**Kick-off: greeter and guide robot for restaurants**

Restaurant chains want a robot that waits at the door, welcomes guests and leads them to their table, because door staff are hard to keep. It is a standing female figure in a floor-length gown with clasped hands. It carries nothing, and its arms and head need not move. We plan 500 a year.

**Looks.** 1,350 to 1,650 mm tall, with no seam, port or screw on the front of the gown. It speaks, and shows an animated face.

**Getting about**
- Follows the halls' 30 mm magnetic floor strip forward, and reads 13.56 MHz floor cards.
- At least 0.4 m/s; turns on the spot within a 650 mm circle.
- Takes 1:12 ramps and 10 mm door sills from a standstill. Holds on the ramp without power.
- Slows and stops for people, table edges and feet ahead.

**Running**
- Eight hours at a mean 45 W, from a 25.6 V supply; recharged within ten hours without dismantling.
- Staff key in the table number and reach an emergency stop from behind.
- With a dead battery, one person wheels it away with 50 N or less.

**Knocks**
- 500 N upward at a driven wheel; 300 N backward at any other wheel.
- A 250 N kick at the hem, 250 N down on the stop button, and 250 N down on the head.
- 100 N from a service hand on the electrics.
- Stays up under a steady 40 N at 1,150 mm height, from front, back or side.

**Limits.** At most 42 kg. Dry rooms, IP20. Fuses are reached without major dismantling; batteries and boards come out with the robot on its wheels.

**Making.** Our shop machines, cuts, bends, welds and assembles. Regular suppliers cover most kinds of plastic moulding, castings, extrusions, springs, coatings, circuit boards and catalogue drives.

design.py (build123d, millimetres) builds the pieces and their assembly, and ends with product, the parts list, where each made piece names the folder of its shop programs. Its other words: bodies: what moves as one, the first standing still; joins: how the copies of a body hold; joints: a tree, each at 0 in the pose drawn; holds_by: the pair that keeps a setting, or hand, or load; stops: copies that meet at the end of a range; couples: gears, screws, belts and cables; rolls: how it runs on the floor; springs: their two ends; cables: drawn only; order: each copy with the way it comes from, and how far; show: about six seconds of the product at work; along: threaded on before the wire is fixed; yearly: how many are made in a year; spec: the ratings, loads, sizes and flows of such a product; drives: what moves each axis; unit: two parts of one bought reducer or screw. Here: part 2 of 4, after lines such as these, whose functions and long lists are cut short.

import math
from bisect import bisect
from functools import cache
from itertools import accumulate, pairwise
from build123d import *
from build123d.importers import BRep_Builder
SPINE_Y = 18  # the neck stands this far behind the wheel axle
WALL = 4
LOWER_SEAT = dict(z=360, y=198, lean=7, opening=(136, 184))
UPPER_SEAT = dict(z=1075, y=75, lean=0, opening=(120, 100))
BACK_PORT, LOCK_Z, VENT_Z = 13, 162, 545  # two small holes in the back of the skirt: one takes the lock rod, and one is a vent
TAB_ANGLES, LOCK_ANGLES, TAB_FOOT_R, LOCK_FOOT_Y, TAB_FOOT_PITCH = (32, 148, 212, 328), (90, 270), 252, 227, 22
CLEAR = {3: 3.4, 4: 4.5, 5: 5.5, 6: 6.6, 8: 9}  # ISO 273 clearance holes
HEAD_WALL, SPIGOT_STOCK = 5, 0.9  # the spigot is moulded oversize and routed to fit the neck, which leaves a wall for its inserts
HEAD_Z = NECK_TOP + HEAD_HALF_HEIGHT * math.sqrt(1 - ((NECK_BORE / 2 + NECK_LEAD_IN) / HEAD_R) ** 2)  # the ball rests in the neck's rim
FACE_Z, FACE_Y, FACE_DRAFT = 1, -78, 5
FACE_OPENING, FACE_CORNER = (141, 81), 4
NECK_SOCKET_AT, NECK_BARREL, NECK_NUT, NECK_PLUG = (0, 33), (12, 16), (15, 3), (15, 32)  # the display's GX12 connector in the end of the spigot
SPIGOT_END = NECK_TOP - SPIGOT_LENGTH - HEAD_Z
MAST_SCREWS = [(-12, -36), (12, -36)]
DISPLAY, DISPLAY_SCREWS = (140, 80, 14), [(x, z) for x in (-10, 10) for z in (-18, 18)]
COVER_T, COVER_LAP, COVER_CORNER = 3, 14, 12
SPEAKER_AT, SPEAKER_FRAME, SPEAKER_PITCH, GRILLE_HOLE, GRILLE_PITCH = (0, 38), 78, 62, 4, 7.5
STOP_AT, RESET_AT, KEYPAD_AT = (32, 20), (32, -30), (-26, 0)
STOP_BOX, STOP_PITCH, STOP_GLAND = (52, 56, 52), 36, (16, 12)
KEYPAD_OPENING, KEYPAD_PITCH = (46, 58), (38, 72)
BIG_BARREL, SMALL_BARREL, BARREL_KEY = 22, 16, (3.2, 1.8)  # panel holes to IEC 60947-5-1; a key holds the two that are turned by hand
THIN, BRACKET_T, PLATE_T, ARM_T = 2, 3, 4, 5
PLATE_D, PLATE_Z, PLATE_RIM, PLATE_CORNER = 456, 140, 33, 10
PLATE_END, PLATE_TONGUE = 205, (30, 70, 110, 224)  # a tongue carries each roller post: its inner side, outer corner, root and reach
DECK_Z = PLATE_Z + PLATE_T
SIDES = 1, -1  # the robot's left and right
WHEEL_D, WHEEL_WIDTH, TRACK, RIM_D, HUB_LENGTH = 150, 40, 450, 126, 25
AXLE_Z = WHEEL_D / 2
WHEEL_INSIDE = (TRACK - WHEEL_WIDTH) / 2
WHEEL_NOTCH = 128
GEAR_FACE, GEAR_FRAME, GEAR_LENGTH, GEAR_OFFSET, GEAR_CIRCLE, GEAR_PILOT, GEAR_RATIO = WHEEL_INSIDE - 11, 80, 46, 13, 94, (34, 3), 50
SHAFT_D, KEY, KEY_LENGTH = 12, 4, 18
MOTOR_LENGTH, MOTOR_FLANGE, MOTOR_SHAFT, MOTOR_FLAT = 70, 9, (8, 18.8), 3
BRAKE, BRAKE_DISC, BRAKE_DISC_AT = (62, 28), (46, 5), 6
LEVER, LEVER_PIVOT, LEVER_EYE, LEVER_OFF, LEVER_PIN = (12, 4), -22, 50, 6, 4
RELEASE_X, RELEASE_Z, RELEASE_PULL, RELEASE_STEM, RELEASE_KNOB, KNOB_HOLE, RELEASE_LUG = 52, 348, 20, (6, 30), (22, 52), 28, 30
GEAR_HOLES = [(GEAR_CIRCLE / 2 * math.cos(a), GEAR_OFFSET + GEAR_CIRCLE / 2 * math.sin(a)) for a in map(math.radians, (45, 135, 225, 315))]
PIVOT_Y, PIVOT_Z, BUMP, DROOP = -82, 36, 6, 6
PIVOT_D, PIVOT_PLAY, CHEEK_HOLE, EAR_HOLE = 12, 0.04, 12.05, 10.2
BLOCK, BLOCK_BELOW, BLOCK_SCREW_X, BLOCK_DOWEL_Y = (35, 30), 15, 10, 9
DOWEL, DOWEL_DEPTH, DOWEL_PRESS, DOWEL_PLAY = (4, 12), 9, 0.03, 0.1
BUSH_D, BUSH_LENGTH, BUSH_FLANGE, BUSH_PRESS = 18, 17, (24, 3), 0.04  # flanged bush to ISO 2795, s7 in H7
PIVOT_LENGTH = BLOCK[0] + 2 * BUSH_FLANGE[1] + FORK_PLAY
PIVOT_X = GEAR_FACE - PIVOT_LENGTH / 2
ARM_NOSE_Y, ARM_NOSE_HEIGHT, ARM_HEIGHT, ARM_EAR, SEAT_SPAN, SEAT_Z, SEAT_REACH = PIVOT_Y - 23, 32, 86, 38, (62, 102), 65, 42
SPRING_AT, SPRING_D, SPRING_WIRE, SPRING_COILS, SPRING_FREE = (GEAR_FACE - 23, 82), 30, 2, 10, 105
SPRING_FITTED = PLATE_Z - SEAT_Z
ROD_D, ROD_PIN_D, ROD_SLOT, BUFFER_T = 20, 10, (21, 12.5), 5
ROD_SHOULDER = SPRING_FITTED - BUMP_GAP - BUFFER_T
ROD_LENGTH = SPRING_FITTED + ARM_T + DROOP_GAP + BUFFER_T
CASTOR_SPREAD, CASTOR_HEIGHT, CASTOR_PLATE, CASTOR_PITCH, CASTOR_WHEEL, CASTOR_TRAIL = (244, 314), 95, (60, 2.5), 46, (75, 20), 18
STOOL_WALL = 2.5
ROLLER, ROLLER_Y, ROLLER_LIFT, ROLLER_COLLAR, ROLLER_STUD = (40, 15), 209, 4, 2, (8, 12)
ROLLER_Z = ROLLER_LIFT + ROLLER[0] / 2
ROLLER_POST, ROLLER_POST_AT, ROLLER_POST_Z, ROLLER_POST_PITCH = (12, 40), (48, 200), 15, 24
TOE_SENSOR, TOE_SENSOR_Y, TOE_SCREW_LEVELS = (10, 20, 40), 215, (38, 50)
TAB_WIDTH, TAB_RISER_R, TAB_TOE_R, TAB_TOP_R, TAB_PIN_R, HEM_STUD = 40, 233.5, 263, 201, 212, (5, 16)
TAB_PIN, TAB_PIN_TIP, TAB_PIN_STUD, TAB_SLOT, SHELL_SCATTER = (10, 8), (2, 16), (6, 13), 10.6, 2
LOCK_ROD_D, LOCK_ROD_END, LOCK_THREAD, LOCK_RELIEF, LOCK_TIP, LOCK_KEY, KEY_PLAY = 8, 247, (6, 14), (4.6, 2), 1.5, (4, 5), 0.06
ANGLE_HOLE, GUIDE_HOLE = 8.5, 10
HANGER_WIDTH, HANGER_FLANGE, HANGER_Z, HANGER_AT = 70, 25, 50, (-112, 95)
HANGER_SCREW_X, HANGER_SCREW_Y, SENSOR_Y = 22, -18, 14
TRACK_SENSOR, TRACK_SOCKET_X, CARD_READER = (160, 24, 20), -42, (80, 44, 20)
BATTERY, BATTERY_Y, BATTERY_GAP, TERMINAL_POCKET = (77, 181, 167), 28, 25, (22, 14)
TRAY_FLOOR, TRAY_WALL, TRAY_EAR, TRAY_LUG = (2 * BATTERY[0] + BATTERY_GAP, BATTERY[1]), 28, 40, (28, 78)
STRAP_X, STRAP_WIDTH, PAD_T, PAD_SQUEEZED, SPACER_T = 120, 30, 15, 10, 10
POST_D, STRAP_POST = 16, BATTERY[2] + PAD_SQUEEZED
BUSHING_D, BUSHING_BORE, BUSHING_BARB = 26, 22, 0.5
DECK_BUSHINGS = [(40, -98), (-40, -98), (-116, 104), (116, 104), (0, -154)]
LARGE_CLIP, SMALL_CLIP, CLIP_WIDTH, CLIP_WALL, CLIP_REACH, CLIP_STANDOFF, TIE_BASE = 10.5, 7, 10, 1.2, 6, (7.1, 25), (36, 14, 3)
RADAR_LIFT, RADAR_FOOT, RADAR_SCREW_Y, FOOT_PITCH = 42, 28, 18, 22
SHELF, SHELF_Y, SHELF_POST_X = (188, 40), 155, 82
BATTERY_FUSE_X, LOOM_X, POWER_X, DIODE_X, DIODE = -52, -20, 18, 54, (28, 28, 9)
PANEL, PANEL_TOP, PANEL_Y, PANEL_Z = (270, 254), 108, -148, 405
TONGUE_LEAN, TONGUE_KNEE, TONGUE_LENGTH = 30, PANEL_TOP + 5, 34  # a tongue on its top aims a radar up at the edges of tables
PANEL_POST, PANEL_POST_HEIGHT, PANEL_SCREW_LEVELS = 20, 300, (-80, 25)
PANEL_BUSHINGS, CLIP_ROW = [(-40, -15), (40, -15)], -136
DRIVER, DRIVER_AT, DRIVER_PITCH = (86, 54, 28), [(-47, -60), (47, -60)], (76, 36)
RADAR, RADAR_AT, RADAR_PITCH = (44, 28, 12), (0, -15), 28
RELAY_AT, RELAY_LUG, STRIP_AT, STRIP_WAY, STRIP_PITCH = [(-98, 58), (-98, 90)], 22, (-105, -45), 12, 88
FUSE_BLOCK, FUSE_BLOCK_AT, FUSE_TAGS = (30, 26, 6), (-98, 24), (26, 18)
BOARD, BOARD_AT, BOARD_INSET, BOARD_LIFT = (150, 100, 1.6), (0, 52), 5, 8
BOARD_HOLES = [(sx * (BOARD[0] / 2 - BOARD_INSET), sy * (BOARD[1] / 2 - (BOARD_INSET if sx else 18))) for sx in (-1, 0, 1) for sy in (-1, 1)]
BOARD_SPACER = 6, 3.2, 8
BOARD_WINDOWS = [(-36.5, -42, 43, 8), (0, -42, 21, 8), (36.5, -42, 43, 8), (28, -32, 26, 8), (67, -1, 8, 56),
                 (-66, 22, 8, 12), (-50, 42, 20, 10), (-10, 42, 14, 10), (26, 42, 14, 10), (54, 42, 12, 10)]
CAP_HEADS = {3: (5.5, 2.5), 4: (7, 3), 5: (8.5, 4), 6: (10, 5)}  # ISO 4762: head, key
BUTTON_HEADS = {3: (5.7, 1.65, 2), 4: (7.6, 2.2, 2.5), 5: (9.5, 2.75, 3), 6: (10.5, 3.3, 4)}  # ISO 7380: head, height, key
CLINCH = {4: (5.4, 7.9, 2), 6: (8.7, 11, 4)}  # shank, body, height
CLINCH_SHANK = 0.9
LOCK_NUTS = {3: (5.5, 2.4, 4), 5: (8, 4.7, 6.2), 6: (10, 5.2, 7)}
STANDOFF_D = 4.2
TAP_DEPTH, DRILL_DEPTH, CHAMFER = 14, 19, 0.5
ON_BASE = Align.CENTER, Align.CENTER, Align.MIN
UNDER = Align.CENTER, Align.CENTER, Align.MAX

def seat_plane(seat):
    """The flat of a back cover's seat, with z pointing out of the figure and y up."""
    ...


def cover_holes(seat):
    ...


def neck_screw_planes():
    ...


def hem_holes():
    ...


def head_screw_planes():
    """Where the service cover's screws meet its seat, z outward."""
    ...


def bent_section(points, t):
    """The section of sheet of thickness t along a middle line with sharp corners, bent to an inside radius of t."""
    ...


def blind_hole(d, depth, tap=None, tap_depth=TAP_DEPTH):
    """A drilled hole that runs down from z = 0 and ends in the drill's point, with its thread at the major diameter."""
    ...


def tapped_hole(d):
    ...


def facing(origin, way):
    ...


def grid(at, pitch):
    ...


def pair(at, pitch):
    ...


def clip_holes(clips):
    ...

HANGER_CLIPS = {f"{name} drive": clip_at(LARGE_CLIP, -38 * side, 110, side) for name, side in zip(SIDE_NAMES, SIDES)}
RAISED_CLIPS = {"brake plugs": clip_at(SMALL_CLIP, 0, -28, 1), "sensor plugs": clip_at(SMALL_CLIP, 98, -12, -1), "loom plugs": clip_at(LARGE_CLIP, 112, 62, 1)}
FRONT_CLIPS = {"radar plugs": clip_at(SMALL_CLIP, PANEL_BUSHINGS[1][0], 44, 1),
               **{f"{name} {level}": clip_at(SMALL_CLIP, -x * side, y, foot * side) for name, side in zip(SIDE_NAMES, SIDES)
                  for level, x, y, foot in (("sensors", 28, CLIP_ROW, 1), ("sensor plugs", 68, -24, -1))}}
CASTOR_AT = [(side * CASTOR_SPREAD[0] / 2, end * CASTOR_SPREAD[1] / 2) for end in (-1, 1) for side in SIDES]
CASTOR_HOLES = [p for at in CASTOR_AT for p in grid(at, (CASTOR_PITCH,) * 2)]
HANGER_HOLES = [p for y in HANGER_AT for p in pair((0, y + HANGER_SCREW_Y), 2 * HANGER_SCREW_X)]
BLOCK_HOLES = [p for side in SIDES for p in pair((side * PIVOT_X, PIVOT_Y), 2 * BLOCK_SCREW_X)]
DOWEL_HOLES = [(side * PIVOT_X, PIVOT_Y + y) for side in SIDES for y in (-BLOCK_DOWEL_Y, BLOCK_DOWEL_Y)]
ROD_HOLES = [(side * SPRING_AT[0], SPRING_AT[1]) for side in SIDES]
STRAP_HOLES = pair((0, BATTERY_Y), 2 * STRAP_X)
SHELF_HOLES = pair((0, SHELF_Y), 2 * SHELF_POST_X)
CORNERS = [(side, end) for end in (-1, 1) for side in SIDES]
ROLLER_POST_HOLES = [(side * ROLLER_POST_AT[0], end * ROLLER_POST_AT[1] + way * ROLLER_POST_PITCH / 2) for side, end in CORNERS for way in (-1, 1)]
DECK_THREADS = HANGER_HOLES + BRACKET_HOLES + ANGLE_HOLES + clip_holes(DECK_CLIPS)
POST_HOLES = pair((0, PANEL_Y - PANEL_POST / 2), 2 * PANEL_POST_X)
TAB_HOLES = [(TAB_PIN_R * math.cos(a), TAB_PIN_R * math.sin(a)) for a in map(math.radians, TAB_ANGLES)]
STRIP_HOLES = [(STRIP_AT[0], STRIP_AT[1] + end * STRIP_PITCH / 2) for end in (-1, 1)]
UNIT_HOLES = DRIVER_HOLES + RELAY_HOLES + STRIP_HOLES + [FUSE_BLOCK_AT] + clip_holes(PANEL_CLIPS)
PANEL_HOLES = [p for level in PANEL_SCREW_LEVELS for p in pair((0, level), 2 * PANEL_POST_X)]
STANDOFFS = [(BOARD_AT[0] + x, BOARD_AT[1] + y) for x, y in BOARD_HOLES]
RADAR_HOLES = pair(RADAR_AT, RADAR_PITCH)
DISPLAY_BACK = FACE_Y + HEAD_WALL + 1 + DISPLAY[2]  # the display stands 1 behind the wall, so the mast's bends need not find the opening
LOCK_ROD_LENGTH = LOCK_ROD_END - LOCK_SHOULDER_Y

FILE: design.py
def make_lock_rod():
    """Its shoulder, on z = 0, is drawn up against the nut in the front lock tab; the pointed thread finds the holes."""
    key_hole = blind_hole(LOCK_KEY[0], LOCK_KEY[1] + 2)
    with BuildPart() as rod:
        Cylinder(LOCK_ROD_D / 2, LOCK_ROD_LENGTH, align=ON_BASE)
        chamfer(rod.edges().filter_by(GeomType.CIRCLE), CHAMFER)
        Cylinder(LOCK_RELIEF[0] / 2, LOCK_RELIEF[1], align=UNDER)
        with Locations((0, 0, -LOCK_RELIEF[1])):
            Cylinder(LOCK_THREAD[0] / 2, LOCK_THREAD[1] - LOCK_RELIEF[1], align=UNDER)
        chamfer(rod.edges().sort_by(Axis.Z)[0], LOCK_TIP)
        with Locations((0, 0, LOCK_ROD_LENGTH)):
            add(key_hole, mode=Mode.SUBTRACT)
        with BuildSketch(Plane.XY.offset(LOCK_ROD_LENGTH)):  # for a hexagon key to ISO 2936
            RegularPolygon((LOCK_KEY[0] + KEY_PLAY) / 2, 6, major_radius=False)
        extrude(amount=-LOCK_KEY[1], mode=Mode.SUBTRACT)
    return rod.part


ROLLER_POST_THREADS = [(d, y - ROLLER_POST_AT[1], z - PLATE_Z) for d, y, z in [(ROLLER_STUD[0], ROLLER_Y, ROLLER_Z), *((3, TOE_SENSOR_Y, z) for z in TOE_SCREW_LEVELS)]]


def make_roller_post():
    """It hangs from z = 0, and the roller sits toward +y."""
    top_hole = tapped_hole(6)
    with BuildPart() as post:
        Box(*ROLLER_POST, PLATE_Z - ROLLER_POST_Z, align=UNDER)
        with GridLocations(0, ROLLER_POST_PITCH, 1, 2):
            add(top_hole, mode=Mode.SUBTRACT)
        for d, y, z in ROLLER_POST_THREADS:
            with Locations(facing((0, y, z), (1, 0, 0))):
                Cylinder(d / 2, 2 * ROLLER_POST[0], mode=Mode.SUBTRACT)
    return post.part


def make_chassis_plate():
    width, length = (spread + 2 * PLATE_RIM for spread in CASTOR_SPREAD)
    inner, corner, root, reach = PLATE_TONGUE
    end = [(root, length / 2), (corner, reach), (inner, reach), (inner, PLATE_END)]
    with BuildPart() as plate:
        with BuildSketch() as outline:
            Circle(PLATE_D / 2)
            Rectangle(PLATE_D + 1, length - 2 * PLATE_CORNER, mode=Mode.INTERSECT)
            RectangleRounded(width, length, PLATE_CORNER)
            Polygon(*[(sx * x, sy * y) for sx, sy in ((1, 1), (-1, 1), (-1, -1), (1, -1)) for x, y in end[::sx * sy]], align=None)
            with Locations(*pair((0, 0), 2 * (WHEEL_INSIDE - 4) + WHEEL_NOTCH)):
                RectangleRounded(WHEEL_NOTCH, WHEEL_NOTCH, 8, mode=Mode.SUBTRACT)
            fillet(outline.vertices().filter_by(lambda v: abs(math.hypot(v.X, v.Y) - PLATE_D / 2) < 0.01), 6)
            fillet(outline.vertices().filter_by(lambda v: abs(v.X) < root + 1), 8)
            for d, places in [(4, DECK_THREADS), (DOWEL[0] + DOWEL_PLAY, DOWEL_HOLES), (BUSHING_D, DECK_BUSHINGS), (TAB_PIN_STUD[0] + 0.2, TAB_HOLES),
                              (CLEAR[6], CASTOR_HOLES + BLOCK_HOLES + ROD_HOLES + STRAP_HOLES + SHELF_HOLES + POST_HOLES + ROLLER_POST_HOLES)]:
                with Locations(*places):
                    Circle(d / 2, mode=Mode.SUBTRACT)
        extrude(amount=PLATE_T)
    return plate.part


def make_castor_stool():
    """A length of square tube on end; the castor's four screws run up its corners."""
    with BuildPart() as stool:
        with BuildSketch():
            RectangleRounded(CASTOR_PLATE[0], CASTOR_PLATE[0], 2 * STOOL_WALL)
            offset(amount=-STOOL_WALL, mode=Mode.SUBTRACT)
        extrude(amount=PLATE_Z - CASTOR_HEIGHT)
    return stool.part


@cache
def make_left_arm():
    """The trailing arm: a cheek for the gearhead, folded round the pivot block in front, with the spring's seat behind."""
    cheek, ear, nose = GEAR_FACE + ARM_T / 2, GEAR_FACE - PIVOT_LENGTH - ARM_T / 2, ARM_NOSE_Y + ARM_T / 2
    neck, front, rear = PIVOT_Y + 15, GEAR_OFFSET - ARM_HEIGHT / 2, GEAR_OFFSET + ARM_HEIGHT / 2
    low, high, knee = AXLE_Z - ARM_HEIGHT / 2, AXLE_Z + ARM_HEIGHT / 2, SEAT_Z + 3 * ARM_T
    fork = bent_section([(ear, ARM_NOSE_Y + ARM_EAR), (ear, nose), (cheek, nose), (cheek, neck)], ARM_T)
    seat = bent_section([(cheek, knee), (cheek, SEAT_Z - ARM_T / 2), (GEAR_FACE - SEAT_REACH, SEAT_Z - ARM_T / 2)], ARM_T)
    with BuildPart() as arm_plate:
        with BuildSketch(Plane.YZ.offset(GEAR_FACE)) as side:
            Polygon((neck, PIVOT_Z - ARM_NOSE_HEIGHT / 2), (front, low), (rear, low), (rear, knee), (SEAT_SPAN[1], knee), (SEAT_SPAN[1], knee + 18),
                    (rear, high), (front, high), (neck, PIVOT_Z + ARM_NOSE_HEIGHT / 2), align=None)
            fillet(side.vertices().filter_by(lambda v: v.X > neck + 1 and abs(v.Y - knee) > 1), 6)
            with Locations((0, AXLE_Z)):
                Circle(GEAR_PILOT[0] / 2 + 0.15, mode=Mode.SUBTRACT)
                with Locations(*[(y, z) for z, y in GEAR_HOLES]):
                    Circle(CLEAR[6] / 2, mode=Mode.SUBTRACT)
        extrude(amount=ARM_T)
        extrude(Plane.XY.offset(PIVOT_Z) * fork, amount=ARM_NOSE_HEIGHT / 2, both=True)
        extrude(Plane.XZ.offset(-SEAT_SPAN[0]) * seat, amount=SEAT_SPAN[1] - SEAT_SPAN[0], dir=(0, 1, 0))
        with Locations(facing((ear, PIVOT_Y, PIVOT_Z), (1, 0, 0))):
            Cylinder(EAR_HOLE / 2, 2 * ARM_T, mode=Mode.SUBTRACT)
        with Locations(facing((GEAR_FACE + ARM_T, PIVOT_Y, PIVOT_Z), (1, 0, 0))):
            CounterSinkHole(CHEEK_HOLE / 2, CHEEK_HOLE / 2 + CHAMFER, 2 * ARM_T, 90)
        with BuildSketch(Plane.XY.offset(SEAT_Z)), Locations(SPRING_AT):  # the seat swings past the fixed rod
            SlotOverall(*ROD_SLOT, rotation=90)
        extrude(amount=-ARM_T, mode=Mode.SUBTRACT)
    return arm_plate.part


def make_right_arm():
    with BuildPart() as arm_plate:
        add(mirror(make_left_arm(), about=Plane.YZ, mode=Mode.PRIVATE))
    return arm_plate.part


BLOCK_TOP = PLATE_Z - PIVOT_Z


def make_pivot_block():
    dowel_hole, screw_hole = blind_hole(DOWEL[0] - DOWEL_PRESS, DOWEL_DEPTH), tapped_hole(6)
    with BuildPart() as block:
        with Locations((0, 0, BLOCK_TOP)):
            Box(*BLOCK, BLOCK_TOP + BLOCK_BELOW, align=UNDER)
            with Locations(*pair((0, 0), 2 * BLOCK_SCREW_X)):
                add(screw_hole, mode=Mode.SUBTRACT)
            with Locations((0, -BLOCK_DOWEL_Y), (0, BLOCK_DOWEL_Y)):
                add(dowel_hole, mode=Mode.SUBTRACT)
        Cylinder(BUSH_D / 2, 2 * BLOCK[0], rotation=(0, 90, 0), mode=Mode.SUBTRACT)
        chamfer(block.edges().filter_by(GeomType.CIRCLE).filter_by(lambda e: e.radius > BUSH_D / 3), CHAMFER)
    return block.part


def tapped_bar(d, length):
    """A round bar from z = 0 up, chamfered and tapped M6 at both ends."""
    hole = tapped_hole(6)
    with BuildPart() as bar:
        Cylinder(d / 2, length, align=ON_BASE)
        chamfer(bar.edges().filter_by(GeomType.CIRCLE), CHAMFER)
        with Locations(Pos(0, 0, length), Rot(180, 0, 0)):
            add(hole, mode=Mode.SUBTRACT)
    return bar.part


PANEL_POST_HOLES = [PANEL_Z + level - DECK_Z for level in PANEL_SCREW_LEVELS]


def make_panel_post():
    foot_hole = tapped_hole(6)
    with BuildPart() as post:
        Box(PANEL_POST, PANEL_POST, PANEL_POST_HEIGHT, align=ON_BASE)
        with Locations(Rot(180, 0, 0)):
            add(foot_hole, mode=Mode.SUBTRACT)
        with Locations(*[facing((0, 0, z), (0, 1, 0)) for z in PANEL_POST_HOLES]):
            Cylinder(6 / 2, 2 * PANEL_POST, mode=Mode.SUBTRACT)
    return post.part


def make_strap_post():
    return tapped_bar(POST_D, STRAP_POST)


def make_spring_rod():
    """It hangs from z = 0, guides the spring and carries both rubber stops."""
    top_hole, end_hole = tapped_hole(6), tapped_hole(5)
    with BuildPart() as rod:
        Cylinder(ROD_D / 2, ROD_SHOULDER, align=UNDER)
        Cylinder(ROD_PIN_D / 2, ROD_LENGTH, align=UNDER)
        chamfer(rod.edges().filter_by(GeomType.CIRCLE).filter_by(lambda e: e.radius > ROD_D / 3 or e.center().Z < 1 - ROD_LENGTH), CHAMFER)
        add(top_hole, mode=Mode.SUBTRACT)
        with Locations(Pos(0, 0, -ROD_LENGTH) * Rot(180, 0, 0)):
            add(end_hole, mode=Mode.SUBTRACT)
    return rod.part


def tube(outside, bore, length):
    with BuildPart() as ring:
        with BuildSketch():
            Circle(outside / 2)
            Circle(bore / 2, mode=Mode.SUBTRACT)
        extrude(amount=length)
    return ring.part


def make_drive_spring():
    return tube(SPRING_D, SPRING_D - 2 * SPRING_WIRE, SPRING_FITTED)


HANGER_BACK = Plane((0, BRACKET_T / 2, 0), x_dir=(-1, 0, 0), z_dir=(0, 1, 0))


def make_sensor_hanger():
    low, high = HANGER_Z + BRACKET_T / 2, PLATE_Z - BRACKET_T / 2
    section = bent_section([(-HANGER_FLANGE, high), (0, high), (0, low), (HANGER_FLANGE, low)], BRACKET_T)
    with BuildPart() as hanger:
        extrude(Plane.YZ * section, amount=HANGER_WIDTH / 2, both=True)
        with Locations((0, HANGER_SCREW_Y, high)), GridLocations(2 * HANGER_SCREW_X, 0, 2, 1):
            Cylinder(CLEAR[4] / 2, 2 * BRACKET_T, mode=Mode.SUBTRACT)
        with Locations((0, SENSOR_Y, low)), GridLocations(2 * HANGER_SCREW_X, 0, 2, 1):
            Cylinder(CLINCH[4][0] / 2, 2 * BRACKET_T, mode=Mode.SUBTRACT)
        with Locations(HANGER_BACK), Locations(*clip_holes(HANGER_CLIPS)):
            Cylinder(CLINCH[4][0] / 2, 3 * BRACKET_T, mode=Mode.SUBTRACT)
    return hanger.part


def make_battery_tray():
    """Two walls and four lugs shut the batteries in; the strap posts stand on its ears."""
    floor = TRAY_FLOOR
    across, along_y = (bent_section([(-wall, TRAY_WALL), (-wall, THIN / 2), (wall, THIN / 2), (wall, TRAY_WALL)], THIN) for wall in (size / 2 + 1.5 * THIN for size in floor))
    with BuildPart() as tray:
        with BuildSketch():
            Rectangle(*floor)
            RectangleRounded(2 * STRAP_X + 26, TRAY_EAR, 6)
        extrude(amount=THIN)
        extrude(Plane.YZ * along_y, amount=floor[0] / 2 - 3 * THIN, both=True)
        for side in SIDES:
            extrude(Plane.XZ.offset(side * TRAY_LUG[0]) * across, amount=TRAY_LUG[1] - TRAY_LUG[0], dir=(0, -side, 0))
        with Locations(*[(x, y - BATTERY_Y) for x, y in STRAP_HOLES + HANGER_HOLES[2:]]):  # the tips of the rear hanger's screws stand free
            Cylinder(CLEAR[6] / 2, 4 * THIN, mode=Mode.SUBTRACT)
        with Locations(facing((0, 0, LOCK_Z - DECK_Z), (0, 1, 0))):  # the walls guide the lock rod between the batteries
            Cylinder(GUIDE_HOLE / 2, 2 * floor[1], mode=Mode.SUBTRACT)
    return tray.part


def make_battery_strap():
    with BuildPart() as strap:
        with BuildSketch():
            SlotCenterToCenter(2 * STRAP_X, STRAP_WIDTH)
            with GridLocations(2 * STRAP_X, 0, 2, 1):
                Circle(CLEAR[6] / 2, mode=Mode.SUBTRACT)
        extrude(amount=PLATE_T)
    return strap.part


LUG_Y = SHELF[1] / 2 + 3 * COVER_T  # the back of the lug that carries the brake release


def make_plug_shelf():
    upright, rise = LUG_Y - COVER_T / 2, RELEASE_Z - DECK_Z - STRAP_POST
    lug = bent_section([(SHELF[1] / 2, COVER_T / 2), (upright, COVER_T / 2), (upright, rise + RELEASE_LUG / 2)], COVER_T)
    with BuildPart() as shelf:
        with BuildSketch():
            RectangleRounded(*SHELF, 6)
            for d, places in [(CLEAR[6], (-SHELF_POST_X, SHELF_POST_X)), (BIG_BARREL + 0.3, (LOOM_X, POWER_X)), (SMALL_BARREL + 0.3, [BATTERY_FUSE_X]), (CLEAR[5], [DIODE_X])]:
                with Locations(*[(x, 0) for x in places]):
                    Circle(d / 2, mode=Mode.SUBTRACT)
            with Locations(*[(x, (BIG_BARREL + 0.3) / 2) for x in (LOOM_X, POWER_X)]):
                Rectangle(BARREL_KEY[0], 2 * BARREL_KEY[1], mode=Mode.SUBTRACT)
        extrude(amount=COVER_T)
        extrude(Plane.YZ.offset(RELEASE_X) * lug, amount=RELEASE_LUG / 2, both=True)
        with Locations(facing((RELEASE_X, upright, rise), (0, 1, 0))):
            Cylinder((SMALL_BARREL + 0.3) / 2, 2 * COVER_T, mode=Mode.SUBTRACT)
    return shelf.part


def make_radar_bracket():
    """The radar's back lies on y = 0, and the foot runs away behind it."""
    section = bent_section([(RADAR_FOOT, THIN / 2), (THIN / 2, THIN / 2), (THIN / 2, RADAR_LIFT + RADAR[1] / 2)], THIN)
    with BuildPart() as bracket:
        extrude(Plane.YZ * section, amount=RADAR[0] / 2, both=True)
        with Locations(*pair((0, RADAR_SCREW_Y), FOOT_PITCH)):
            Cylinder(CLEAR[4] / 2, 4 * THIN, mode=Mode.SUBTRACT)
        with Locations(Plane.XZ), Locations(*pair((0, RADAR_LIFT), RADAR_PITCH)):
            Cylinder(CLEAR[3] / 2, 4 * THIN, mode=Mode.SUBTRACT)
    return bracket.part


# The middle of the table radar's seat, on the face of the tongue that is turned away from the electrics
TONGUE = Pos(0, TONGUE_KNEE, THIN / 2) * Rot(TONGUE_LEAN, 0, 0) * Pos(0, TONGUE_LENGTH - RADAR[1] / 2, -THIN / 2)


def make_board_panel():
    knee = Vector(TONGUE_KNEE, THIN / 2)
    tongue = bent_section([(PANEL_TOP, THIN / 2), knee, knee + Vector(TONGUE_LENGTH, 0).rotate(Axis.Z, TONGUE_LEAN)], THIN)
    with BuildPart() as panel:
        with BuildSketch():
            with Locations((0, PANEL_TOP - PANEL[1] / 2)):
                RectangleRounded(*PANEL, 8)
            for d, places in [(CLEAR[6], PANEL_HOLES), (BUSHING_D, PANEL_BUSHINGS), (CLINCH[4][0], UNIT_HOLES + clip_holes(FRONT_CLIPS)), (STANDOFF_D, STANDOFFS),
                              (CLIP_STANDOFF[0], clip_holes(RAISED_CLIPS)), (CLEAR[3], RADAR_HOLES)]:
                with Locations(*places):
                    Circle(d / 2, mode=Mode.SUBTRACT)
        extrude(amount=THIN)
        extrude(Plane.YZ * tongue, amount=RADAR[0] / 2, both=True)
        with Locations(TONGUE), GridLocations(RADAR_PITCH, 0, 2, 1):
            Cylinder(CLEAR[3] / 2, 4 * THIN, mode=Mode.SUBTRACT)
    return panel.part


def make_board_cover():
    with BuildPart() as cover:
        with BuildSketch():
            RectangleRounded(*BOARD[:2], 3)
            with Locations(*BOARD_HOLES):
                Circle(BOARD_SPACER[1] / 2, mode=Mode.SUBTRACT)
            for x, y, width, height in BOARD_WINDOWS:
                with Locations((x, y)):
                    RectangleRounded(width, height, 2, mode=Mode.SUBTRACT)
        extrude(amount=BOARD[2])
    return cover.part


def make_controller_board():
    with BuildPart() as board:
        with BuildSketch():
            RectangleRounded(*BOARD[:2], 3)
            with Locations(*BOARD_HOLES):
                Circle(3.2 / 2, mode=Mode.SUBTRACT)
        extrude(amount=BOARD[2])
    return board.part


# ---- Bought units. Those of a drive lie along z, from the gearhead's face toward the wheel.
HUB_Z = WHEEL_INSIDE - GEAR_FACE
SHAFT_END = HUB_Z + HUB_LENGTH - 1
KEY_Z = HUB_Z + HUB_LENGTH / 2
MOTOR_HOLES = [(x, y - GEAR_OFFSET) for x, y in GEAR_HOLES]


def make_gearhead():
    with BuildPart() as case:
        with BuildSketch():
            RectangleRounded(GEAR_FRAME, GEAR_FRAME, 7)
        extrude(amount=-GEAR_LENGTH)
        fillet(case.edges().group_by(Axis.Z)[-1], 1)
        with Locations((0, -GEAR_OFFSET)):
            Cylinder(GEAR_PILOT[0] / 2, GEAR_PILOT[1], align=ON_BASE)
            Cylinder(7.55, GEAR_LENGTH, mode=Mode.SUBTRACT)
            with Locations((0, 0, -22)):
                Cylinder(21, 12, mode=Mode.SUBTRACT)
        with Locations((0, 0, -GEAR_LENGTH)):
            Cylinder(7.05, 20, align=ON_BASE, mode=Mode.SUBTRACT)
        with Locations(*MOTOR_HOLES):
            Cylinder(3, TAP_DEPTH, align=UNDER, mode=Mode.SUBTRACT)
            with Locations((0, 0, -GEAR_LENGTH)):
                Cylinder(2.5, TAP_DEPTH, align=ON_BASE, mode=Mode.SUBTRACT)
    return case.part


def flatted_shaft(play=0):
    with BuildPart(mode=Mode.PRIVATE) as shaft:
        Cylinder(MOTOR_SHAFT[0] / 2 + play, MOTOR_SHAFT[1], align=ON_BASE)
        split(bisect_by=Plane.YZ.offset(MOTOR_FLAT + play), keep=Keep.BOTTOM)
    return shaft.part


def make_gearhead_pinion():
    """The gearhead's input: it slides onto the motor's shaft and is driven by the flat."""
    bore = flatted_shaft(0.01)
    with BuildPart() as pinion:
        with Locations((0, 0, 0.5)):
            Cylinder(7, MOTOR_SHAFT[1] - 0.5, align=ON_BASE)
        add(bore, mode=Mode.SUBTRACT)
    return pinion.part


def key_outline(height):
    with BuildPart(mode=Mode.PRIVATE) as key:
        with BuildSketch(Plane.XZ.offset(2.5 - SHAFT_D / 2)), Locations((0, KEY_Z)):
            SlotOverall(KEY_LENGTH, KEY, rotation=90)
        extrude(amount=-height)
    return key.part


def make_wheel_key():
    return key_outline(KEY)


def make_gearhead_shaft():
    keyseat = key_outline(KEY)
    with BuildPart() as shaft:
        with Locations((0, 0, -27)):
            Cylinder(20, 10, align=ON_BASE)  # the last gear
            Cylinder(7.5, 27 + HUB_Z, align=ON_BASE)
        Cylinder(SHAFT_D / 2 - 0.01, SHAFT_END, align=ON_BASE)
        chamfer(shaft.edges().sort_by(Axis.Z)[-1], CHAMFER)
        add(keyseat, mode=Mode.SUBTRACT)
        with Locations((0, 0, SHAFT_END)):
            Cylinder(2.5, TAP_DEPTH, align=UNDER, mode=Mode.SUBTRACT)
    return shaft.part


MOTOR_GLAND, BRAKE_GLAND = (0, -45, -45), (0, -36, -88)  # toward the pivot, where the cables move least
BRAKE_TAIL = -MOTOR_LENGTH - BRAKE[1]
LEVER_Z = BRAKE_TAIL - LEVER_OFF


def make_wheel_motor():
    with BuildPart() as motor:
        with BuildSketch():
            RectangleRounded(GEAR_FRAME, GEAR_FRAME, 7)
            with Locations(*MOTOR_HOLES):
                Circle(CLEAR[5] / 2, mode=Mode.SUBTRACT)
        extrude(amount=-MOTOR_FLANGE)
        Cylinder(38, MOTOR_LENGTH - 14, align=UNDER)
        with Locations(*[(0, 0, -z) for z in range(14, 38, 5)]):  # cooling ribs
            Cylinder(39.8, 2)
        Cylinder(33, MOTOR_LENGTH, align=UNDER)  # cover of the Hall sensors
        fillet(motor.edges().sort_by(Axis.Z)[0], 1.5)
        with Locations(facing(MOTOR_GLAND, (0, -1, 0))):
            Cylinder(6, 10, align=UNDER)
        Cylinder(4.05, MOTOR_LENGTH, align=UNDER, mode=Mode.SUBTRACT)
        with Locations((0, 0, -12)):
            Cylinder(19.5, 38, align=UNDER, mode=Mode.SUBTRACT)
    return motor.part


def make_motor_rotor():
    end = flatted_shaft()
    with BuildPart() as rotor:
        add(end)
        Cylinder(MOTOR_SHAFT[0] / 2, MOTOR_LENGTH, align=UNDER)
        with Locations((0, 0, -MOTOR_LENGTH - MOTOR_SHAFT[1])):
            add(end)
        with Locations((0, 0, -12.3)):
            Cylinder(19, 37.4, align=UNDER)
    return rotor.part


def make_motor_brake():
    """The case on the motor's tail. Its springs clamp the disc until the coil is fed."""
    with BuildPart() as brake:
        with Locations((0, 0, -MOTOR_LENGTH)):
            Cylinder(BRAKE[0] / 2, BRAKE[1], align=UNDER)
            fillet(brake.edges().sort_by(Axis.Z)[0], 3)
            Cylinder(MOTOR_SHAFT[0] / 2 + 1, MOTOR_SHAFT[1] + 1, align=UNDER, mode=Mode.SUBTRACT)
        with Locations((0, 0, 0.1 - MOTOR_LENGTH - BRAKE_DISC_AT)):
            Cylinder(BRAKE_DISC[0] / 2 + 1, BRAKE_DISC[1] + 0.2, align=UNDER, mode=Mode.SUBTRACT)
        with Locations(facing(BRAKE_GLAND, (0, -1, 0))):
            Cylinder(4, 7, align=UNDER)
        with Locations((0, 0, BRAKE_TAIL)):
            Cylinder(4, 6, align=ON_BASE, mode=Mode.SUBTRACT)
            with Locations((0, LEVER_PIVOT)), GridLocations(LEVER[0] + 3.2, 0, 2, 1):  # the lever's clevis
                Box(3, 8, LEVER_OFF + 4, align=UNDER)
        with Locations(facing((0, LEVER_PIVOT, LEVER_Z), (1, 0, 0))):
            Cylinder(LEVER_PIN / 2 - 0.05, LEVER[0] + 2)
    return brake.part


def make_brake_lever():
    """Its stud draws the armature off the disc, against the brake's springs."""
    with BuildPart() as lever:
        with Locations((0, (LEVER_PIVOT + LEVER_EYE) / 2, LEVER_Z)):
            Box(LEVER[0], LEVER_EYE - LEVER_PIVOT, LEVER[1])
        with Locations((0, 0, LEVER_Z)):
            Cylinder(2.5, LEVER_OFF + 5, align=ON_BASE)
        with Locations((0, LEVER_EYE, LEVER_Z)):
            Cylinder(LEVER[0] / 2, LEVER[1])
            Cylinder(1.2, LEVER[1], mode=Mode.SUBTRACT)
        with Locations(facing((0, LEVER_PIVOT, LEVER_Z), (1, 0, 0))):
            Cylinder(LEVER_PIN, LEVER[0])
            Cylinder(LEVER_PIN / 2, LEVER[0], mode=Mode.SUBTRACT)
    return lever.part

def make_brake_disc():
    bore = flatted_shaft(0.01)
    with BuildPart() as disc:
        with Locations((0, 0, -MOTOR_LENGTH - BRAKE_DISC_AT - BRAKE_DISC[1])):
            Cylinder(BRAKE_DISC[0] / 2, BRAKE_DISC[1], align=ON_BASE)
            add(bore, mode=Mode.SUBTRACT)
    return disc.part


def make_wheel_hub():
    with BuildPart() as hub:
        with BuildSketch(Plane.XZ) as section:
            rim = RIM_D / 2
            Polygon((SHAFT_D / 2, 0), (16, 0), (17, 14), (rim - 6, 14), (rim - 5, 0), (rim, 0), (rim, WHEEL_WIDTH), (rim - 5, WHEEL_WIDTH),
                    (rim - 6, 21), (17, 21), (16, HUB_LENGTH), (SHAFT_D / 2, HUB_LENGTH), align=None)
            fillet(section.vertices().filter_by(lambda v: 10 < v.Y < 22), 3)
        revolve(axis=Axis.Z)
        with PolarLocations(37, 6):
            Cylinder(11, 2 * WHEEL_WIDTH, mode=Mode.SUBTRACT)
        with Locations((0, SHAFT_D / 2)):
            Box(KEY + 0.03, 3.6, 2 * WHEEL_WIDTH, mode=Mode.SUBTRACT)
    return hub.part


def make_tyre():
    with BuildPart() as tyre:
        add(tube(WHEEL_D, RIM_D, WHEEL_WIDTH))
        fillet(tyre.edges().filter_by(GeomType.CIRCLE).group_by(SortBy.RADIUS)[-1], 6)
    return tyre.part


def make_castor_plate():
    with BuildPart() as plate:
        with BuildSketch():
            RectangleRounded(CASTOR_PLATE[0], CASTOR_PLATE[0], 6)
            with GridLocations(CASTOR_PITCH, CASTOR_PITCH, 2, 2):
                Circle(CLEAR[6] / 2, mode=Mode.SUBTRACT)
        extrude(amount=-CASTOR_PLATE[1])
        Cylinder(21, 6, align=UNDER)  # upper race
        Cylinder(5, 13, align=UNDER)  # king pin
        with Locations((0, 0, -12.2)):
            Cylinder(9, 2, align=UNDER)
    return plate.part


CASTOR_AXLE = 0, CASTOR_TRAIL, CASTOR_WHEEL[0] / 2 - CASTOR_HEIGHT


def make_castor_fork():
    leg = CASTOR_WHEEL[1] / 2 + 1
    with BuildPart() as fork:
        with Locations((0, 0, -6.1)):
            Cylinder(22, 6, align=UNDER)
            Cylinder(5.05, 6, align=UNDER, mode=Mode.SUBTRACT)
        with BuildSketch(Plane.YZ.offset(leg), Plane.YZ.offset(-leg - 2.5)) as cheeks:
            y, z = CASTOR_AXLE[1:]
            Polygon((-16, -11), (y - 6, z - 8), (y + 10, z - 8), (16, -11), align=None)
            fillet(cheeks.vertices().group_by(Axis.Y)[0], 6)
        extrude(amount=2.5)
        with Locations(facing(CASTOR_AXLE, (1, 0, 0))):
            Cylinder(3, 2 * leg + 9)
    return fork.part


def make_castor_wheel():
    with BuildPart() as wheel:
        Cylinder(CASTOR_WHEEL[0] / 2, CASTOR_WHEEL[1])
        fillet(wheel.edges().filter_by(GeomType.CIRCLE), 4)
        Cylinder(7, CASTOR_WHEEL[1] + 1.6)
        Cylinder(3.05, 2 * CASTOR_WHEEL[1], mode=Mode.SUBTRACT)
    return wheel.part


def make_roller_stud():
    with BuildPart() as stud:
        Cylinder(ROLLER_STUD[0] / 2, ROLLER_STUD[1], align=UNDER)
        Cylinder(7, ROLLER_COLLAR - 0.1, align=ON_BASE)
        Cylinder(5, ROLLER_COLLAR + ROLLER[1], align=ON_BASE)
        with Locations((0, 0, ROLLER_COLLAR + ROLLER[1])):
            Cylinder(7, 2.9, align=UNDER)
        with BuildSketch(Plane.XY.offset(ROLLER_COLLAR + ROLLER[1])):
            RegularPolygon(2.5, 6, major_radius=False)
        extrude(amount=-4, mode=Mode.SUBTRACT)
    return stud.part


def make_roller():
    with BuildPart() as roller:
        add(tube(ROLLER[0], 10.1, ROLLER[1]))
        fillet(roller.edges().filter_by(GeomType.CIRCLE).group_by(SortBy.RADIUS)[-1], 3)
        with Locations((0, 0, ROLLER[1])):
            Cylinder(8, 3, align=UNDER, mode=Mode.SUBTRACT)
    return roller.part


def case(size, corner=3, holes=(), d=0, depth=None):
    """A unit's case standing on z = 0, with holes that run up from its base."""
    with BuildPart(mode=Mode.PRIVATE) as unit:
        with BuildSketch():
            RectangleRounded(*size[:2], corner)
        extrude(amount=size[2])
        if holes:
            with Locations(*holes):
                Cylinder(d / 2, depth or size[2], align=ON_BASE, mode=Mode.SUBTRACT)
    return unit.part


def with_socket(unit, place, size=(12, 6, 7)):
    """The unit with a keyed socket whose mouth looks along the z of its place."""
    with BuildPart() as fitted:
        add(unit)
        with Locations(place):
            Box(*size, align=ON_BASE)
            with Locations((0, 0, size[2])):
                Box(size[0] - 2, size[1] - 2, 1, align=UNDER, mode=Mode.SUBTRACT)
    return fitted.part


TERMINALS = pair((0, (BATTERY[1] - TERMINAL_POCKET[0]) / 2), BATTERY[0] - TERMINAL_POCKET[0])
TERMINAL_CAP = 14, 12


def make_battery():
    with BuildPart() as battery:
        add(case(BATTERY, 4))
        with Locations(*[(x, y, BATTERY[2] - TERMINAL_POCKET[1]) for x, y in TERMINALS]):
            Box(TERMINAL_POCKET[0], TERMINAL_POCKET[0], TERMINAL_POCKET[1], align=ON_BASE, mode=Mode.SUBTRACT)
            Cylinder(TERMINAL_CAP[0] / 2, TERMINAL_CAP[1], align=ON_BASE)  # the cap over an M5 terminal
    return battery.part


def make_battery_pad(thickness=PAD_T):
    return case((TRAY_FLOOR[0] - 8, BATTERY_GAP, thickness))


def make_track_sensor():
    return with_socket(case(TRACK_SENSOR, 3, pair((0, 0), 2 * HANGER_SCREW_X), CLEAR[4]), Pos(TRACK_SOCKET_X, 0, TRACK_SENSOR[2]))


def make_toe_sensor():
    """Its window, at the foot of the case, looks toward -y."""
    with BuildPart() as sensor:
        add(case(TOE_SENSOR, 1))
        with Locations((0, -TOE_SENSOR[1] / 2, 2.5)):
            Box(7, 1, 3.5, mode=Mode.SUBTRACT)
        with Locations(*[facing((0, 0, z - ROLLER_POST_Z), (1, 0, 0)) for z in TOE_SCREW_LEVELS]):
            Cylinder(CLEAR[3] / 2, TOE_SENSOR[0], mode=Mode.SUBTRACT)
    return with_socket(sensor.part, Pos(0, 0, TOE_SENSOR[2]), (6, 10, 5))


def make_card_reader():
    return with_socket(case(CARD_READER, 4, pair((0, 11), 2 * HANGER_SCREW_X), CLEAR[4]), facing((-CARD_READER[0] / 2, 0, 10), (-1, 0, 0)))


def make_motor_driver():
    with BuildPart() as driver:
        add(case((*DRIVER[:2], THIN), 3, grid((0, 0), DRIVER_PITCH), CLEAR[4]))
        Box(DRIVER[0] - 22, DRIVER[1], DRIVER[2], align=ON_BASE)
        with Locations((0, 0, DRIVER[2])), GridLocations(8, 0, 7, 1):  # heat sink
            Box(4, DRIVER[1], 6, align=UNDER, mode=Mode.SUBTRACT)
        with Locations((0, -DRIVER[1] / 2 - 5, 12)), GridLocations(20, 0, 3, 1):  # keyed sockets for supply, motor and signals
            Box(16, 10, 10)
    return driver.part


def make_radar():
    return with_socket(case(RADAR, 3, pair((0, 0), RADAR_PITCH), 3, 7), facing((0, RADAR[1] / 2, 6), (0, 1, 0)), (6, 10, 5))


def make_motor_relay():
    with BuildPart() as relay:
        add(case((28, 28, 26), 2))
        with Locations((-20, 0)):
            Box(18, 16, THIN, align=ON_BASE)
        with Locations((-RELAY_LUG, 0)):
            Cylinder(CLEAR[4] / 2, 4 * THIN, mode=Mode.SUBTRACT)
        with Locations((0, 0, 26)), GridLocations(16, 16, 2, 2):
            Box(6.3, 0.8, 10, align=ON_BASE)
    return relay.part


def make_terminal_strip():
    with BuildPart() as strip:
        add(case((22, STRIP_PITCH + 12, 6), 2, [(0, y - STRIP_AT[1]) for _, y in STRIP_HOLES], CLEAR[4]))
        with GridLocations(0, STRIP_WAY, 1, 7):
            Box(22, 2, 17, align=ON_BASE)
        with GridLocations(20.5, 0, 2, 1):  # closed sides
            Box(1.5, 6 * STRIP_WAY, 17, align=ON_BASE)
        with GridLocations(11, STRIP_WAY, 2, 6):
            Cylinder(3.5, 11, align=ON_BASE)
        with Locations((0, 0, 17)), GridLocations(0, 2 * STRIP_WAY, 1, 3):  # an insulated link joins each pair of ways
            Box(3, STRIP_WAY + 4, 2, align=ON_BASE)
    return strip.part


def make_fuse_block():
    """Two covered fuses, each between two tags."""
    with BuildPart() as block:
        add(case(FUSE_BLOCK, 2, [(0, 0)], CLEAR[4]))
        with GridLocations(0, FUSE_TAGS[1], 1, 2):
            Box(22, 8, 16, align=ON_BASE)
        with GridLocations(*FUSE_TAGS, 2, 2):
            Box(0.8, 4.8, 14, align=ON_BASE)
    return block.part


def make_display():
    return with_socket(case(DISPLAY, FACE_CORNER, DISPLAY_SCREWS, 3, 7), facing((36, 0, 0), (0, 0, -1)))


def make_speaker():
    with BuildPart() as speaker:
        add(case((SPEAKER_FRAME, SPEAKER_FRAME, 3), 8, grid((0, 0), (SPEAKER_PITCH,) * 2), CLEAR[3]))
        with Locations((0, 0, 3)):
            Cone(36, 20, 14, align=ON_BASE)
        Cylinder(22, 32, align=ON_BASE)
        Cone(34, 10, 12, align=ON_BASE, mode=Mode.SUBTRACT)
    return speaker.part


def make_keypad():
    with BuildPart() as keypad:
        with Locations((0, 0, -3)):
            add(case((KEYPAD_OPENING[0] + 5, KEYPAD_PITCH[1] + 9, 3), 3, grid((0, 0), KEYPAD_PITCH), CLEAR[3]))
            Box(20, 6, 7, align=UNDER)
        add(case((KEYPAD_OPENING[0] - 0.6, KEYPAD_OPENING[1] - 0.6, COVER_T + 0.5), 2))
        with GridLocations(14, 13.5, 3, 4):
            add(case((10, 9, COVER_T + 3), 1.5))
    return keypad.part


def panel_unit(barrel, length, collar, head=None, tags=True):
    """A unit for a round panel hole: its collar bears on z = 0, and its threaded barrel points down and shrouds two tags."""
    with BuildPart() as unit:
        Cylinder(collar[0] / 2, collar[1], align=ON_BASE)
        if head:
            with Locations((0, 0, collar[1])):
                Cylinder(head[0] / 2, head[1], align=ON_BASE)
        fillet(unit.edges().sort_by(Axis.Z)[-1], (head or collar)[1] / 2.5)
        Cylinder(barrel / 2, length, align=UNDER)
        with Locations((0, 0, -length)):
            Cylinder(barrel / 2 - 1.5, TAG_LENGTH + 1, align=ON_BASE, mode=Mode.SUBTRACT)
        if barrel == BIG_BARREL:
            with Locations((0, barrel / 2)):
                Box(BARREL_KEY[0] - 0.4, 2 * BARREL_KEY[1] - 0.4, COVER_T - 0.3, align=UNDER)
        if tags:
            with Locations((0, 0, 1 - length)), GridLocations(8, 0, 2, 1):
                Box(0.8, 4.8, TAG_LENGTH, align=ON_BASE)
    return unit.part


BARREL_LENGTH, TAG_LENGTH = 36, 7
SOCKET_COLLAR, SOCKET_NOSE, PLUG_RING, PLUG_LENGTH = (27, 2), (20, 9), (25, 14), 42


def make_stop_button():
    return panel_unit(BIG_BARREL, BARREL_LENGTH, (28, 12), (40, 13))


STOP_SEAT = Pos(0, STOP_BOX[1] / 2, STOP_BOX[2] / 2) * Rot(-90, 0, 0)


def make_stop_box():
    """It stands on its back on z = 0, with its gland through the cover; the button sits in its top, toward +y."""
    with BuildPart() as box:
        add(case(STOP_BOX, 5, grid((0, 0), (STOP_PITCH,) * 2), 4, 8))
        fillet(box.edges().group_by(Axis.Z)[-1], 3)
        Cylinder(STOP_GLAND[0] / 2, STOP_GLAND[1], align=UNDER)
        with Locations(STOP_SEAT):
            Cylinder((BIG_BARREL + 0.3) / 2, BARREL_LENGTH + 1, align=UNDER, mode=Mode.SUBTRACT)
            with Locations((0, BIG_BARREL / 2)):
                Box(BARREL_KEY[0], 2 * BARREL_KEY[1], COVER_T, align=UNDER, mode=Mode.SUBTRACT)
    return box.part


RELEASE_SLIDER = 10, 4


def make_release_control():
    """A slider in its barrel pulls the Bowden cable's core, and opens a two-pole switch as it leaves its seat."""
    with BuildPart() as control:
        Cylinder(10, 2, align=ON_BASE)
        Cylinder(SMALL_BARREL / 2, BARREL_LENGTH, align=UNDER)
        Cylinder(RELEASE_STEM[0] / 2 + 0.05, 4, mode=Mode.SUBTRACT)
        with Locations((0, 0, -2)):
            Cylinder(RELEASE_SLIDER[0] / 2 + 0.05, RELEASE_PULL + RELEASE_SLIDER[1], align=UNDER, mode=Mode.SUBTRACT)
        Cylinder(1.2, BARREL_LENGTH, align=UNDER, mode=Mode.SUBTRACT)
    return control.part


def make_release_stem():
    with BuildPart() as stem:
        with Locations((0, 0, -2 - RELEASE_PULL)):
            Cylinder(RELEASE_SLIDER[0] / 2, RELEASE_SLIDER[1], align=UNDER)
            Cylinder(RELEASE_STEM[0] / 2, RELEASE_PULL + 2 + RELEASE_STEM[1], align=ON_BASE)
    return stem.part


def make_release_knob():
    """It screws onto the stem through the cover."""
    with BuildPart() as knob:
        Cylinder(RELEASE_KNOB[0] / 2, RELEASE_KNOB[1], align=ON_BASE)
        fillet(knob.edges().filter_by(GeomType.CIRCLE), 2)
        with Locations((0, 0, RELEASE_KNOB[1] - 14)):  # a waist for two fingers
            Torus(RELEASE_KNOB[0] / 2 + 5, 10, mode=Mode.SUBTRACT)
        Cylinder(RELEASE_STEM[0] / 2, TAP_DEPTH, align=ON_BASE, mode=Mode.SUBTRACT)
    return knob.part


def make_main_switch():
    with BuildPart() as switch:
        add(panel_unit(BIG_BARREL, BARREL_LENGTH, (29, 8)))
        add(case((7, 24, 19), 3))
    return switch.part


def make_reset_button():
    return panel_unit(SMALL_BARREL, BARREL_LENGTH, (19, 2), (13, 3))


def make_fuse_holder():
    return panel_unit(SMALL_BARREL, BARREL_LENGTH, (20, 3), (15, 9))


def make_charging_socket():
    with BuildPart() as socket:
        add(panel_unit(SMALL_BARREL, BARREL_LENGTH, (19, 2), (16, 6)))
        with Locations((0, 0, 1)), PolarLocations(3, 3):
            Cylinder(1.3, 8, align=ON_BASE, mode=Mode.SUBTRACT)
    return socket.part


def make_round_socket():
    """Its keyed insert has sleeves, so that nothing live can be touched once the plug is out."""
    with BuildPart() as socket:
        add(panel_unit(BIG_BARREL, BARREL_LENGTH, SOCKET_COLLAR, tags=False))
        Cylinder(SOCKET_NOSE[0] / 2, SOCKET_COLLAR[1] + SOCKET_NOSE[1], align=ON_BASE)
        chamfer(socket.edges().sort_by(Axis.Z)[-1], CHAMFER)
    return socket.part


def make_round_plug():
    """Its ring screws onto the socket's nose; pins and key are left out"""
    with BuildPart() as plug:
        Cylinder(PLUG_RING[0] / 2, PLUG_RING[1], align=ON_BASE)
        Cone(11, 9, PLUG_LENGTH, align=ON_BASE)
        Cylinder(SOCKET_NOSE[0] / 2, SOCKET_NOSE[1], align=ON_BASE, mode=Mode.SUBTRACT)
    return plug.part


def make_neck_socket():
    """It comes from inside the head on the display's lead; its nut and the plug's ring run on the one thread."""
    with BuildPart() as socket:
        Cylinder(NECK_PLUG[0] / 2, 2, align=ON_BASE)
        Cylinder(NECK_BARREL[0] / 2 - 1, 8, align=ON_BASE)
        Cylinder(NECK_BARREL[0] / 2, NECK_BARREL[1], align=UNDER)
        chamfer(socket.edges().sort_by(Axis.Z)[0], CHAMFER)
    return socket.part


NECK_NOSE = NECK_BARREL[1] - HEAD_WALL - NECK_NUT[1] - 1


def make_neck_plug():
    """Pins and key are left out"""
    with BuildPart() as plug:
        Cylinder(NECK_PLUG[0] / 2, NECK_NOSE + 3, align=ON_BASE)
        Cone(6.5, 5, NECK_PLUG[1], align=ON_BASE)
        Cylinder(NECK_BARREL[0] / 2, NECK_NOSE, align=ON_BASE, mode=Mode.SUBTRACT)
    return plug.part


def make_charge_diode():
    with BuildPart() as diode:
        add(case(DIODE, 3, [(0, 0)], CLEAR[5]))
        with Locations((0, 0, DIODE[2])), GridLocations(20, 0, 2, 1):
            Box(0.8, 6.3, 10, align=ON_BASE)
    return diode.part


def make_nut(d, across, height):
    with BuildPart() as nut:
        with BuildSketch():
            RegularPolygon(across / 2, 6, major_radius=False)
            Circle(d / 2, mode=Mode.SUBTRACT)
        extrude(amount=height)
    return nut.part


def make_lock_nut(d):
    across, thread_length, height = LOCK_NUTS[d]
    with BuildPart() as nut:
        add(make_nut(d, across, thread_length))
        with Locations((0, 0, thread_length)):
            add(tube(0.9 * across, d, height - thread_length))
    return nut.part


def flanged(d, bore, length, flange):
    """A bush whose flange stands on z = 0."""
    with BuildPart() as bush:
        Cylinder(flange[0] / 2, flange[1], align=ON_BASE)
        Cylinder(d / 2, length, align=UNDER)
        Cylinder(bore / 2, 2 * (length + flange[1]), mode=Mode.SUBTRACT)
    return bush.part


def make_pivot_bush():
    """The flange's chamfers lead the block into the fork, and the axle into the bore."""
    with BuildPart() as bush:
        add(flanged(BUSH_D + BUSH_PRESS, PIVOT_D, BUSH_LENGTH, BUSH_FLANGE))
        chamfer(bush.edges().group_by(Axis.Z)[-1], 2 * CHAMFER)
    return bush.part


def make_cable_bushing(sheet):
    """Four barbed fingers snap in behind the sheet."""
    length = sheet + 5
    with BuildPart() as bushing:
        add(flanged(BUSHING_D - 0.2, BUSHING_BORE, length, (30, 2)))
        with Locations((0, 0, -length)):
            Cone(BUSHING_D / 2 - 0.5, BUSHING_D / 2 + BUSHING_BARB, length - sheet - 0.2, align=ON_BASE)
        Cylinder(BUSHING_BORE / 2, length, align=UNDER, mode=Mode.SUBTRACT)
        with PolarLocations(BUSHING_D / 2, 4):
            Box(BUSHING_D / 2, 2, length, align=UNDER, mode=Mode.SUBTRACT)
    return bushing.part


def make_clinch_nut(d):
    return flanged(CLINCH[d][0], d, CLINCH_SHANK, CLINCH[d][1:])


def make_dowel():
    with BuildPart() as pin:
        Cylinder(DOWEL[0] / 2, DOWEL[1], align=ON_BASE)
        chamfer(pin.edges().filter_by(GeomType.CIRCLE), CHAMFER)
    return pin.part


def make_hem_stud():
    with BuildPart() as stud:
        Cylinder(HEM_STUD[0] / 2, HEM_STUD[1], align=ON_BASE)
        chamfer(stud.edges().sort_by(Axis.Z)[-1], CHAMFER)
    return stud.part


def make_insert(d):
    with BuildPart() as insert:
        Cylinder((d + 1) / 2, WALL, align=UNDER)
        Cylinder(d / 2, WALL, align=UNDER, mode=Mode.SUBTRACT)
    return insert.part


def make_screw(d, length, button=False):
    head, height, key = BUTTON_HEADS[d] if button else (CAP_HEADS[d][0], d, CAP_HEADS[d][1])
    with BuildPart() as screw:
        Cylinder(head / 2, height, align=ON_BASE)
        if button:
            chamfer(screw.edges().sort_by(Axis.Z)[-1], 0.7 * height)
        Cylinder(d / 2, length, align=UNDER)
        with BuildSketch(Plane.XY.offset(height)):
            RegularPolygon(key / 2, 6, major_radius=False)
        extrude(amount=-0.55 * height, mode=Mode.SUBTRACT)
    return screw.part


def make_shoulder_screw(head, shoulder, threaded):
    with BuildPart() as screw:
        Cylinder(head[0] / 2, head[1], align=ON_BASE)
        Cylinder(shoulder[0] / 2, shoulder[1], align=UNDER)
        Cylinder(threaded[0] / 2, shoulder[1] + threaded[1], align=UNDER)
        ends = screw.edges().sort_by(Axis.Z)
        chamfer([ends[0], ends[-1]], 2 * CHAMFER)
        with BuildSketch(Plane.XY.offset(head[1])):
            RegularPolygon(round(shoulder[0] / 2) / 2, 6, major_radius=False)
        extrude(amount=-0.55 * head[1], mode=Mode.SUBTRACT)
    return screw.part


def make_tab_pin():
    with BuildPart() as pin:
        Cylinder(TAB_PIN[0] / 2, TAB_PIN[1], align=ON_BASE)
        with Locations((0, 0, TAB_PIN[1])):
            Cone(TAB_PIN[0] / 2, TAB_PIN_TIP[0] / 2, TAB_PIN_TIP[1], align=ON_BASE)
        Cylinder(TAB_PIN_STUD[0] / 2, TAB_PIN_STUD[1], align=UNDER)
        with BuildSketch(Plane.XY.offset(-TAB_PIN_STUD[1])):  # a key holds it against its nut
            RegularPolygon(1.5, 6, major_radius=False)
        extrude(amount=3, mode=Mode.SUBTRACT)
    return pin.part


def clip_ring(bore):
    """The middle of a P-clip's ring, seen from its screw, with z along the leads."""
    return Pos(CLIP_REACH + bore / 2, 0, bore / 2 + CLIP_WALL) * Rot(-90, 0, 0)


def make_cable_clip(bore):
    """Its screw draws the two leaves of its foot together, and so the ring round the leads."""
    with BuildPart() as clip:
        with Locations((-CLIP_WIDTH / 2, 0)):
            Box(CLIP_WIDTH / 2 + CLIP_REACH + bore / 2, CLIP_WIDTH, 2 * CLIP_WALL, align=(Align.MIN, Align.CENTER, Align.MIN))
        with Locations(clip_ring(bore)):
            Cylinder(bore / 2 + CLIP_WALL, CLIP_WIDTH)
            Cylinder(bore / 2, CLIP_WIDTH, mode=Mode.SUBTRACT)
        Cylinder(CLEAR[4] / 2, 6 * CLIP_WALL, mode=Mode.SUBTRACT)
    return clip.part


TIE_RING = Pos(0, 0, TIE_BASE[2] + LARGE_CLIP / 2 + CLIP_WALL / 2) * Rot(-90, 0, 0)


def make_cable_tie():
    with BuildPart() as tie:
        add(case(TIE_BASE, 2))
        with Locations(TIE_RING):
            Cylinder(LARGE_CLIP / 2 + CLIP_WALL, CLIP_WIDTH / 2)
            Cylinder(LARGE_CLIP / 2, CLIP_WIDTH / 2, mode=Mode.SUBTRACT)
    return tie.part


# ---- Places
FIGURE, HEAD = Pos(0, SPINE_Y), Pos(0, SPINE_Y, HEAD_Z)
LOWER, UPPER = (FIGURE * Location(seat_plane(seat)) for seat in (LOWER_SEAT, UPPER_SEAT))
DISPLAY_PLACE = HEAD * Pos(0, DISPLAY_BACK, FACE_Z) * Rot(90, 0, 0)
OVER = Rot(180, 0, 0)
PANEL_PLACE = Location(Plane((0, PANEL_Y, PANEL_Z), x_dir=(-1, 0, 0), z_dir=(0, 1, 0)))
DRIVES = [Pos(side * GEAR_FACE, 0, AXLE_Z) * Rot(0, 90 * side, 0) for side in SIDES]
MOTORS = [drive * Pos(0, GEAR_OFFSET, -GEAR_LENGTH) for drive in DRIVES]
CASTORS = [Pos(x, y, CASTOR_HEIGHT) for x, y in CASTOR_AT]
TAB_FEET = [(p.X, p.Y + SPINE_Y) for p in hem_holes()]
PIVOTS = [facing((side * PIVOT_X, PIVOT_Y, PIVOT_Z), (way * side, 0, 0)) for side in SIDES for way in (1, -1)]
COVER_SCREWS = [cover * Pos(x, y) for cover, seat in ((LOWER, LOWER_SEAT), (UPPER, UPPER_SEAT)) for x, y in cover_holes(seat)]
PANEL_SCREWS = [LOWER * Pos(*p) for p in grid(SPEAKER_AT, (SPEAKER_PITCH,) * 2)] + [UPPER * Pos(*p) for p in grid(KEYPAD_AT, KEYPAD_PITCH)]
NECK_SCREWS = [FIGURE * Location(plane) for plane in neck_screw_planes()]
HEAD_SCREWS = [HEAD * Location(plane) for plane in head_screw_planes()]
MAST_FEET = [HEAD * Pos(x, y, SPIGOT_END) * OVER for x, y in MAST_SCREWS]
TIES = [cover * Pos(0, way * (seat["opening"][1] / 2 + 9), -WALL - 0.05) * OVER for cover, seat, way in ((LOWER, LOWER_SEAT, 1), (UPPER, UPPER_SEAT, -1))]
STOP_PLACE = UPPER * Pos(*STOP_AT, COVER_T)
NECK_SOCKET = HEAD * Pos(*NECK_SOCKET_AT, SPIGOT_END + HEAD_WALL)
NECK_PLUG_PLACE = NECK_SOCKET * Pos(0, 0, NECK_NOSE - NECK_BARREL[1]) * OVER
LOCKS = [Rot(0, 0, angle - 90) for angle in LOCK_ANGLES]
ROLLER_POSTS = [Pos(side * ROLLER_POST_AT[0], end * ROLLER_POST_AT[1], PLATE_Z) * Rot(0, 0, 90 - 90 * end) for side, end in CORNERS]
ROLLERS = [facing((side * (ROLLER_POST_AT[0] + ROLLER_POST[0] / 2), end * ROLLER_Y, ROLLER_Z), (side, 0, 0)) for side, end in CORNERS]
TOE_SENSORS = [Pos(side * (ROLLER_POST_AT[0] - (ROLLER_POST[0] + TOE_SENSOR[0]) / 2), -TOE_SENSOR_Y, ROLLER_POST_Z) for side in SIDES]
TOE_SCREWS = [sensor * facing((-side * TOE_SENSOR[0] / 2, 0, z - ROLLER_POST_Z), (-side, 0, 0)) for side, sensor in zip(SIDES, TOE_SENSORS) for z in TOE_SCREW_LEVELS]
TRACK_PLACE = Pos(0, HANGER_AT[0] + SENSOR_Y, HANGER_Z - TRACK_SENSOR[2])
READER_PLACE = Pos(0, HANGER_AT[1] + SENSOR_Y - CARD_READER[1] / 4, HANGER_Z - CARD_READER[2])
FRONT_HANGER = Pos(0, HANGER_AT[0]) * Location(HANGER_BACK)
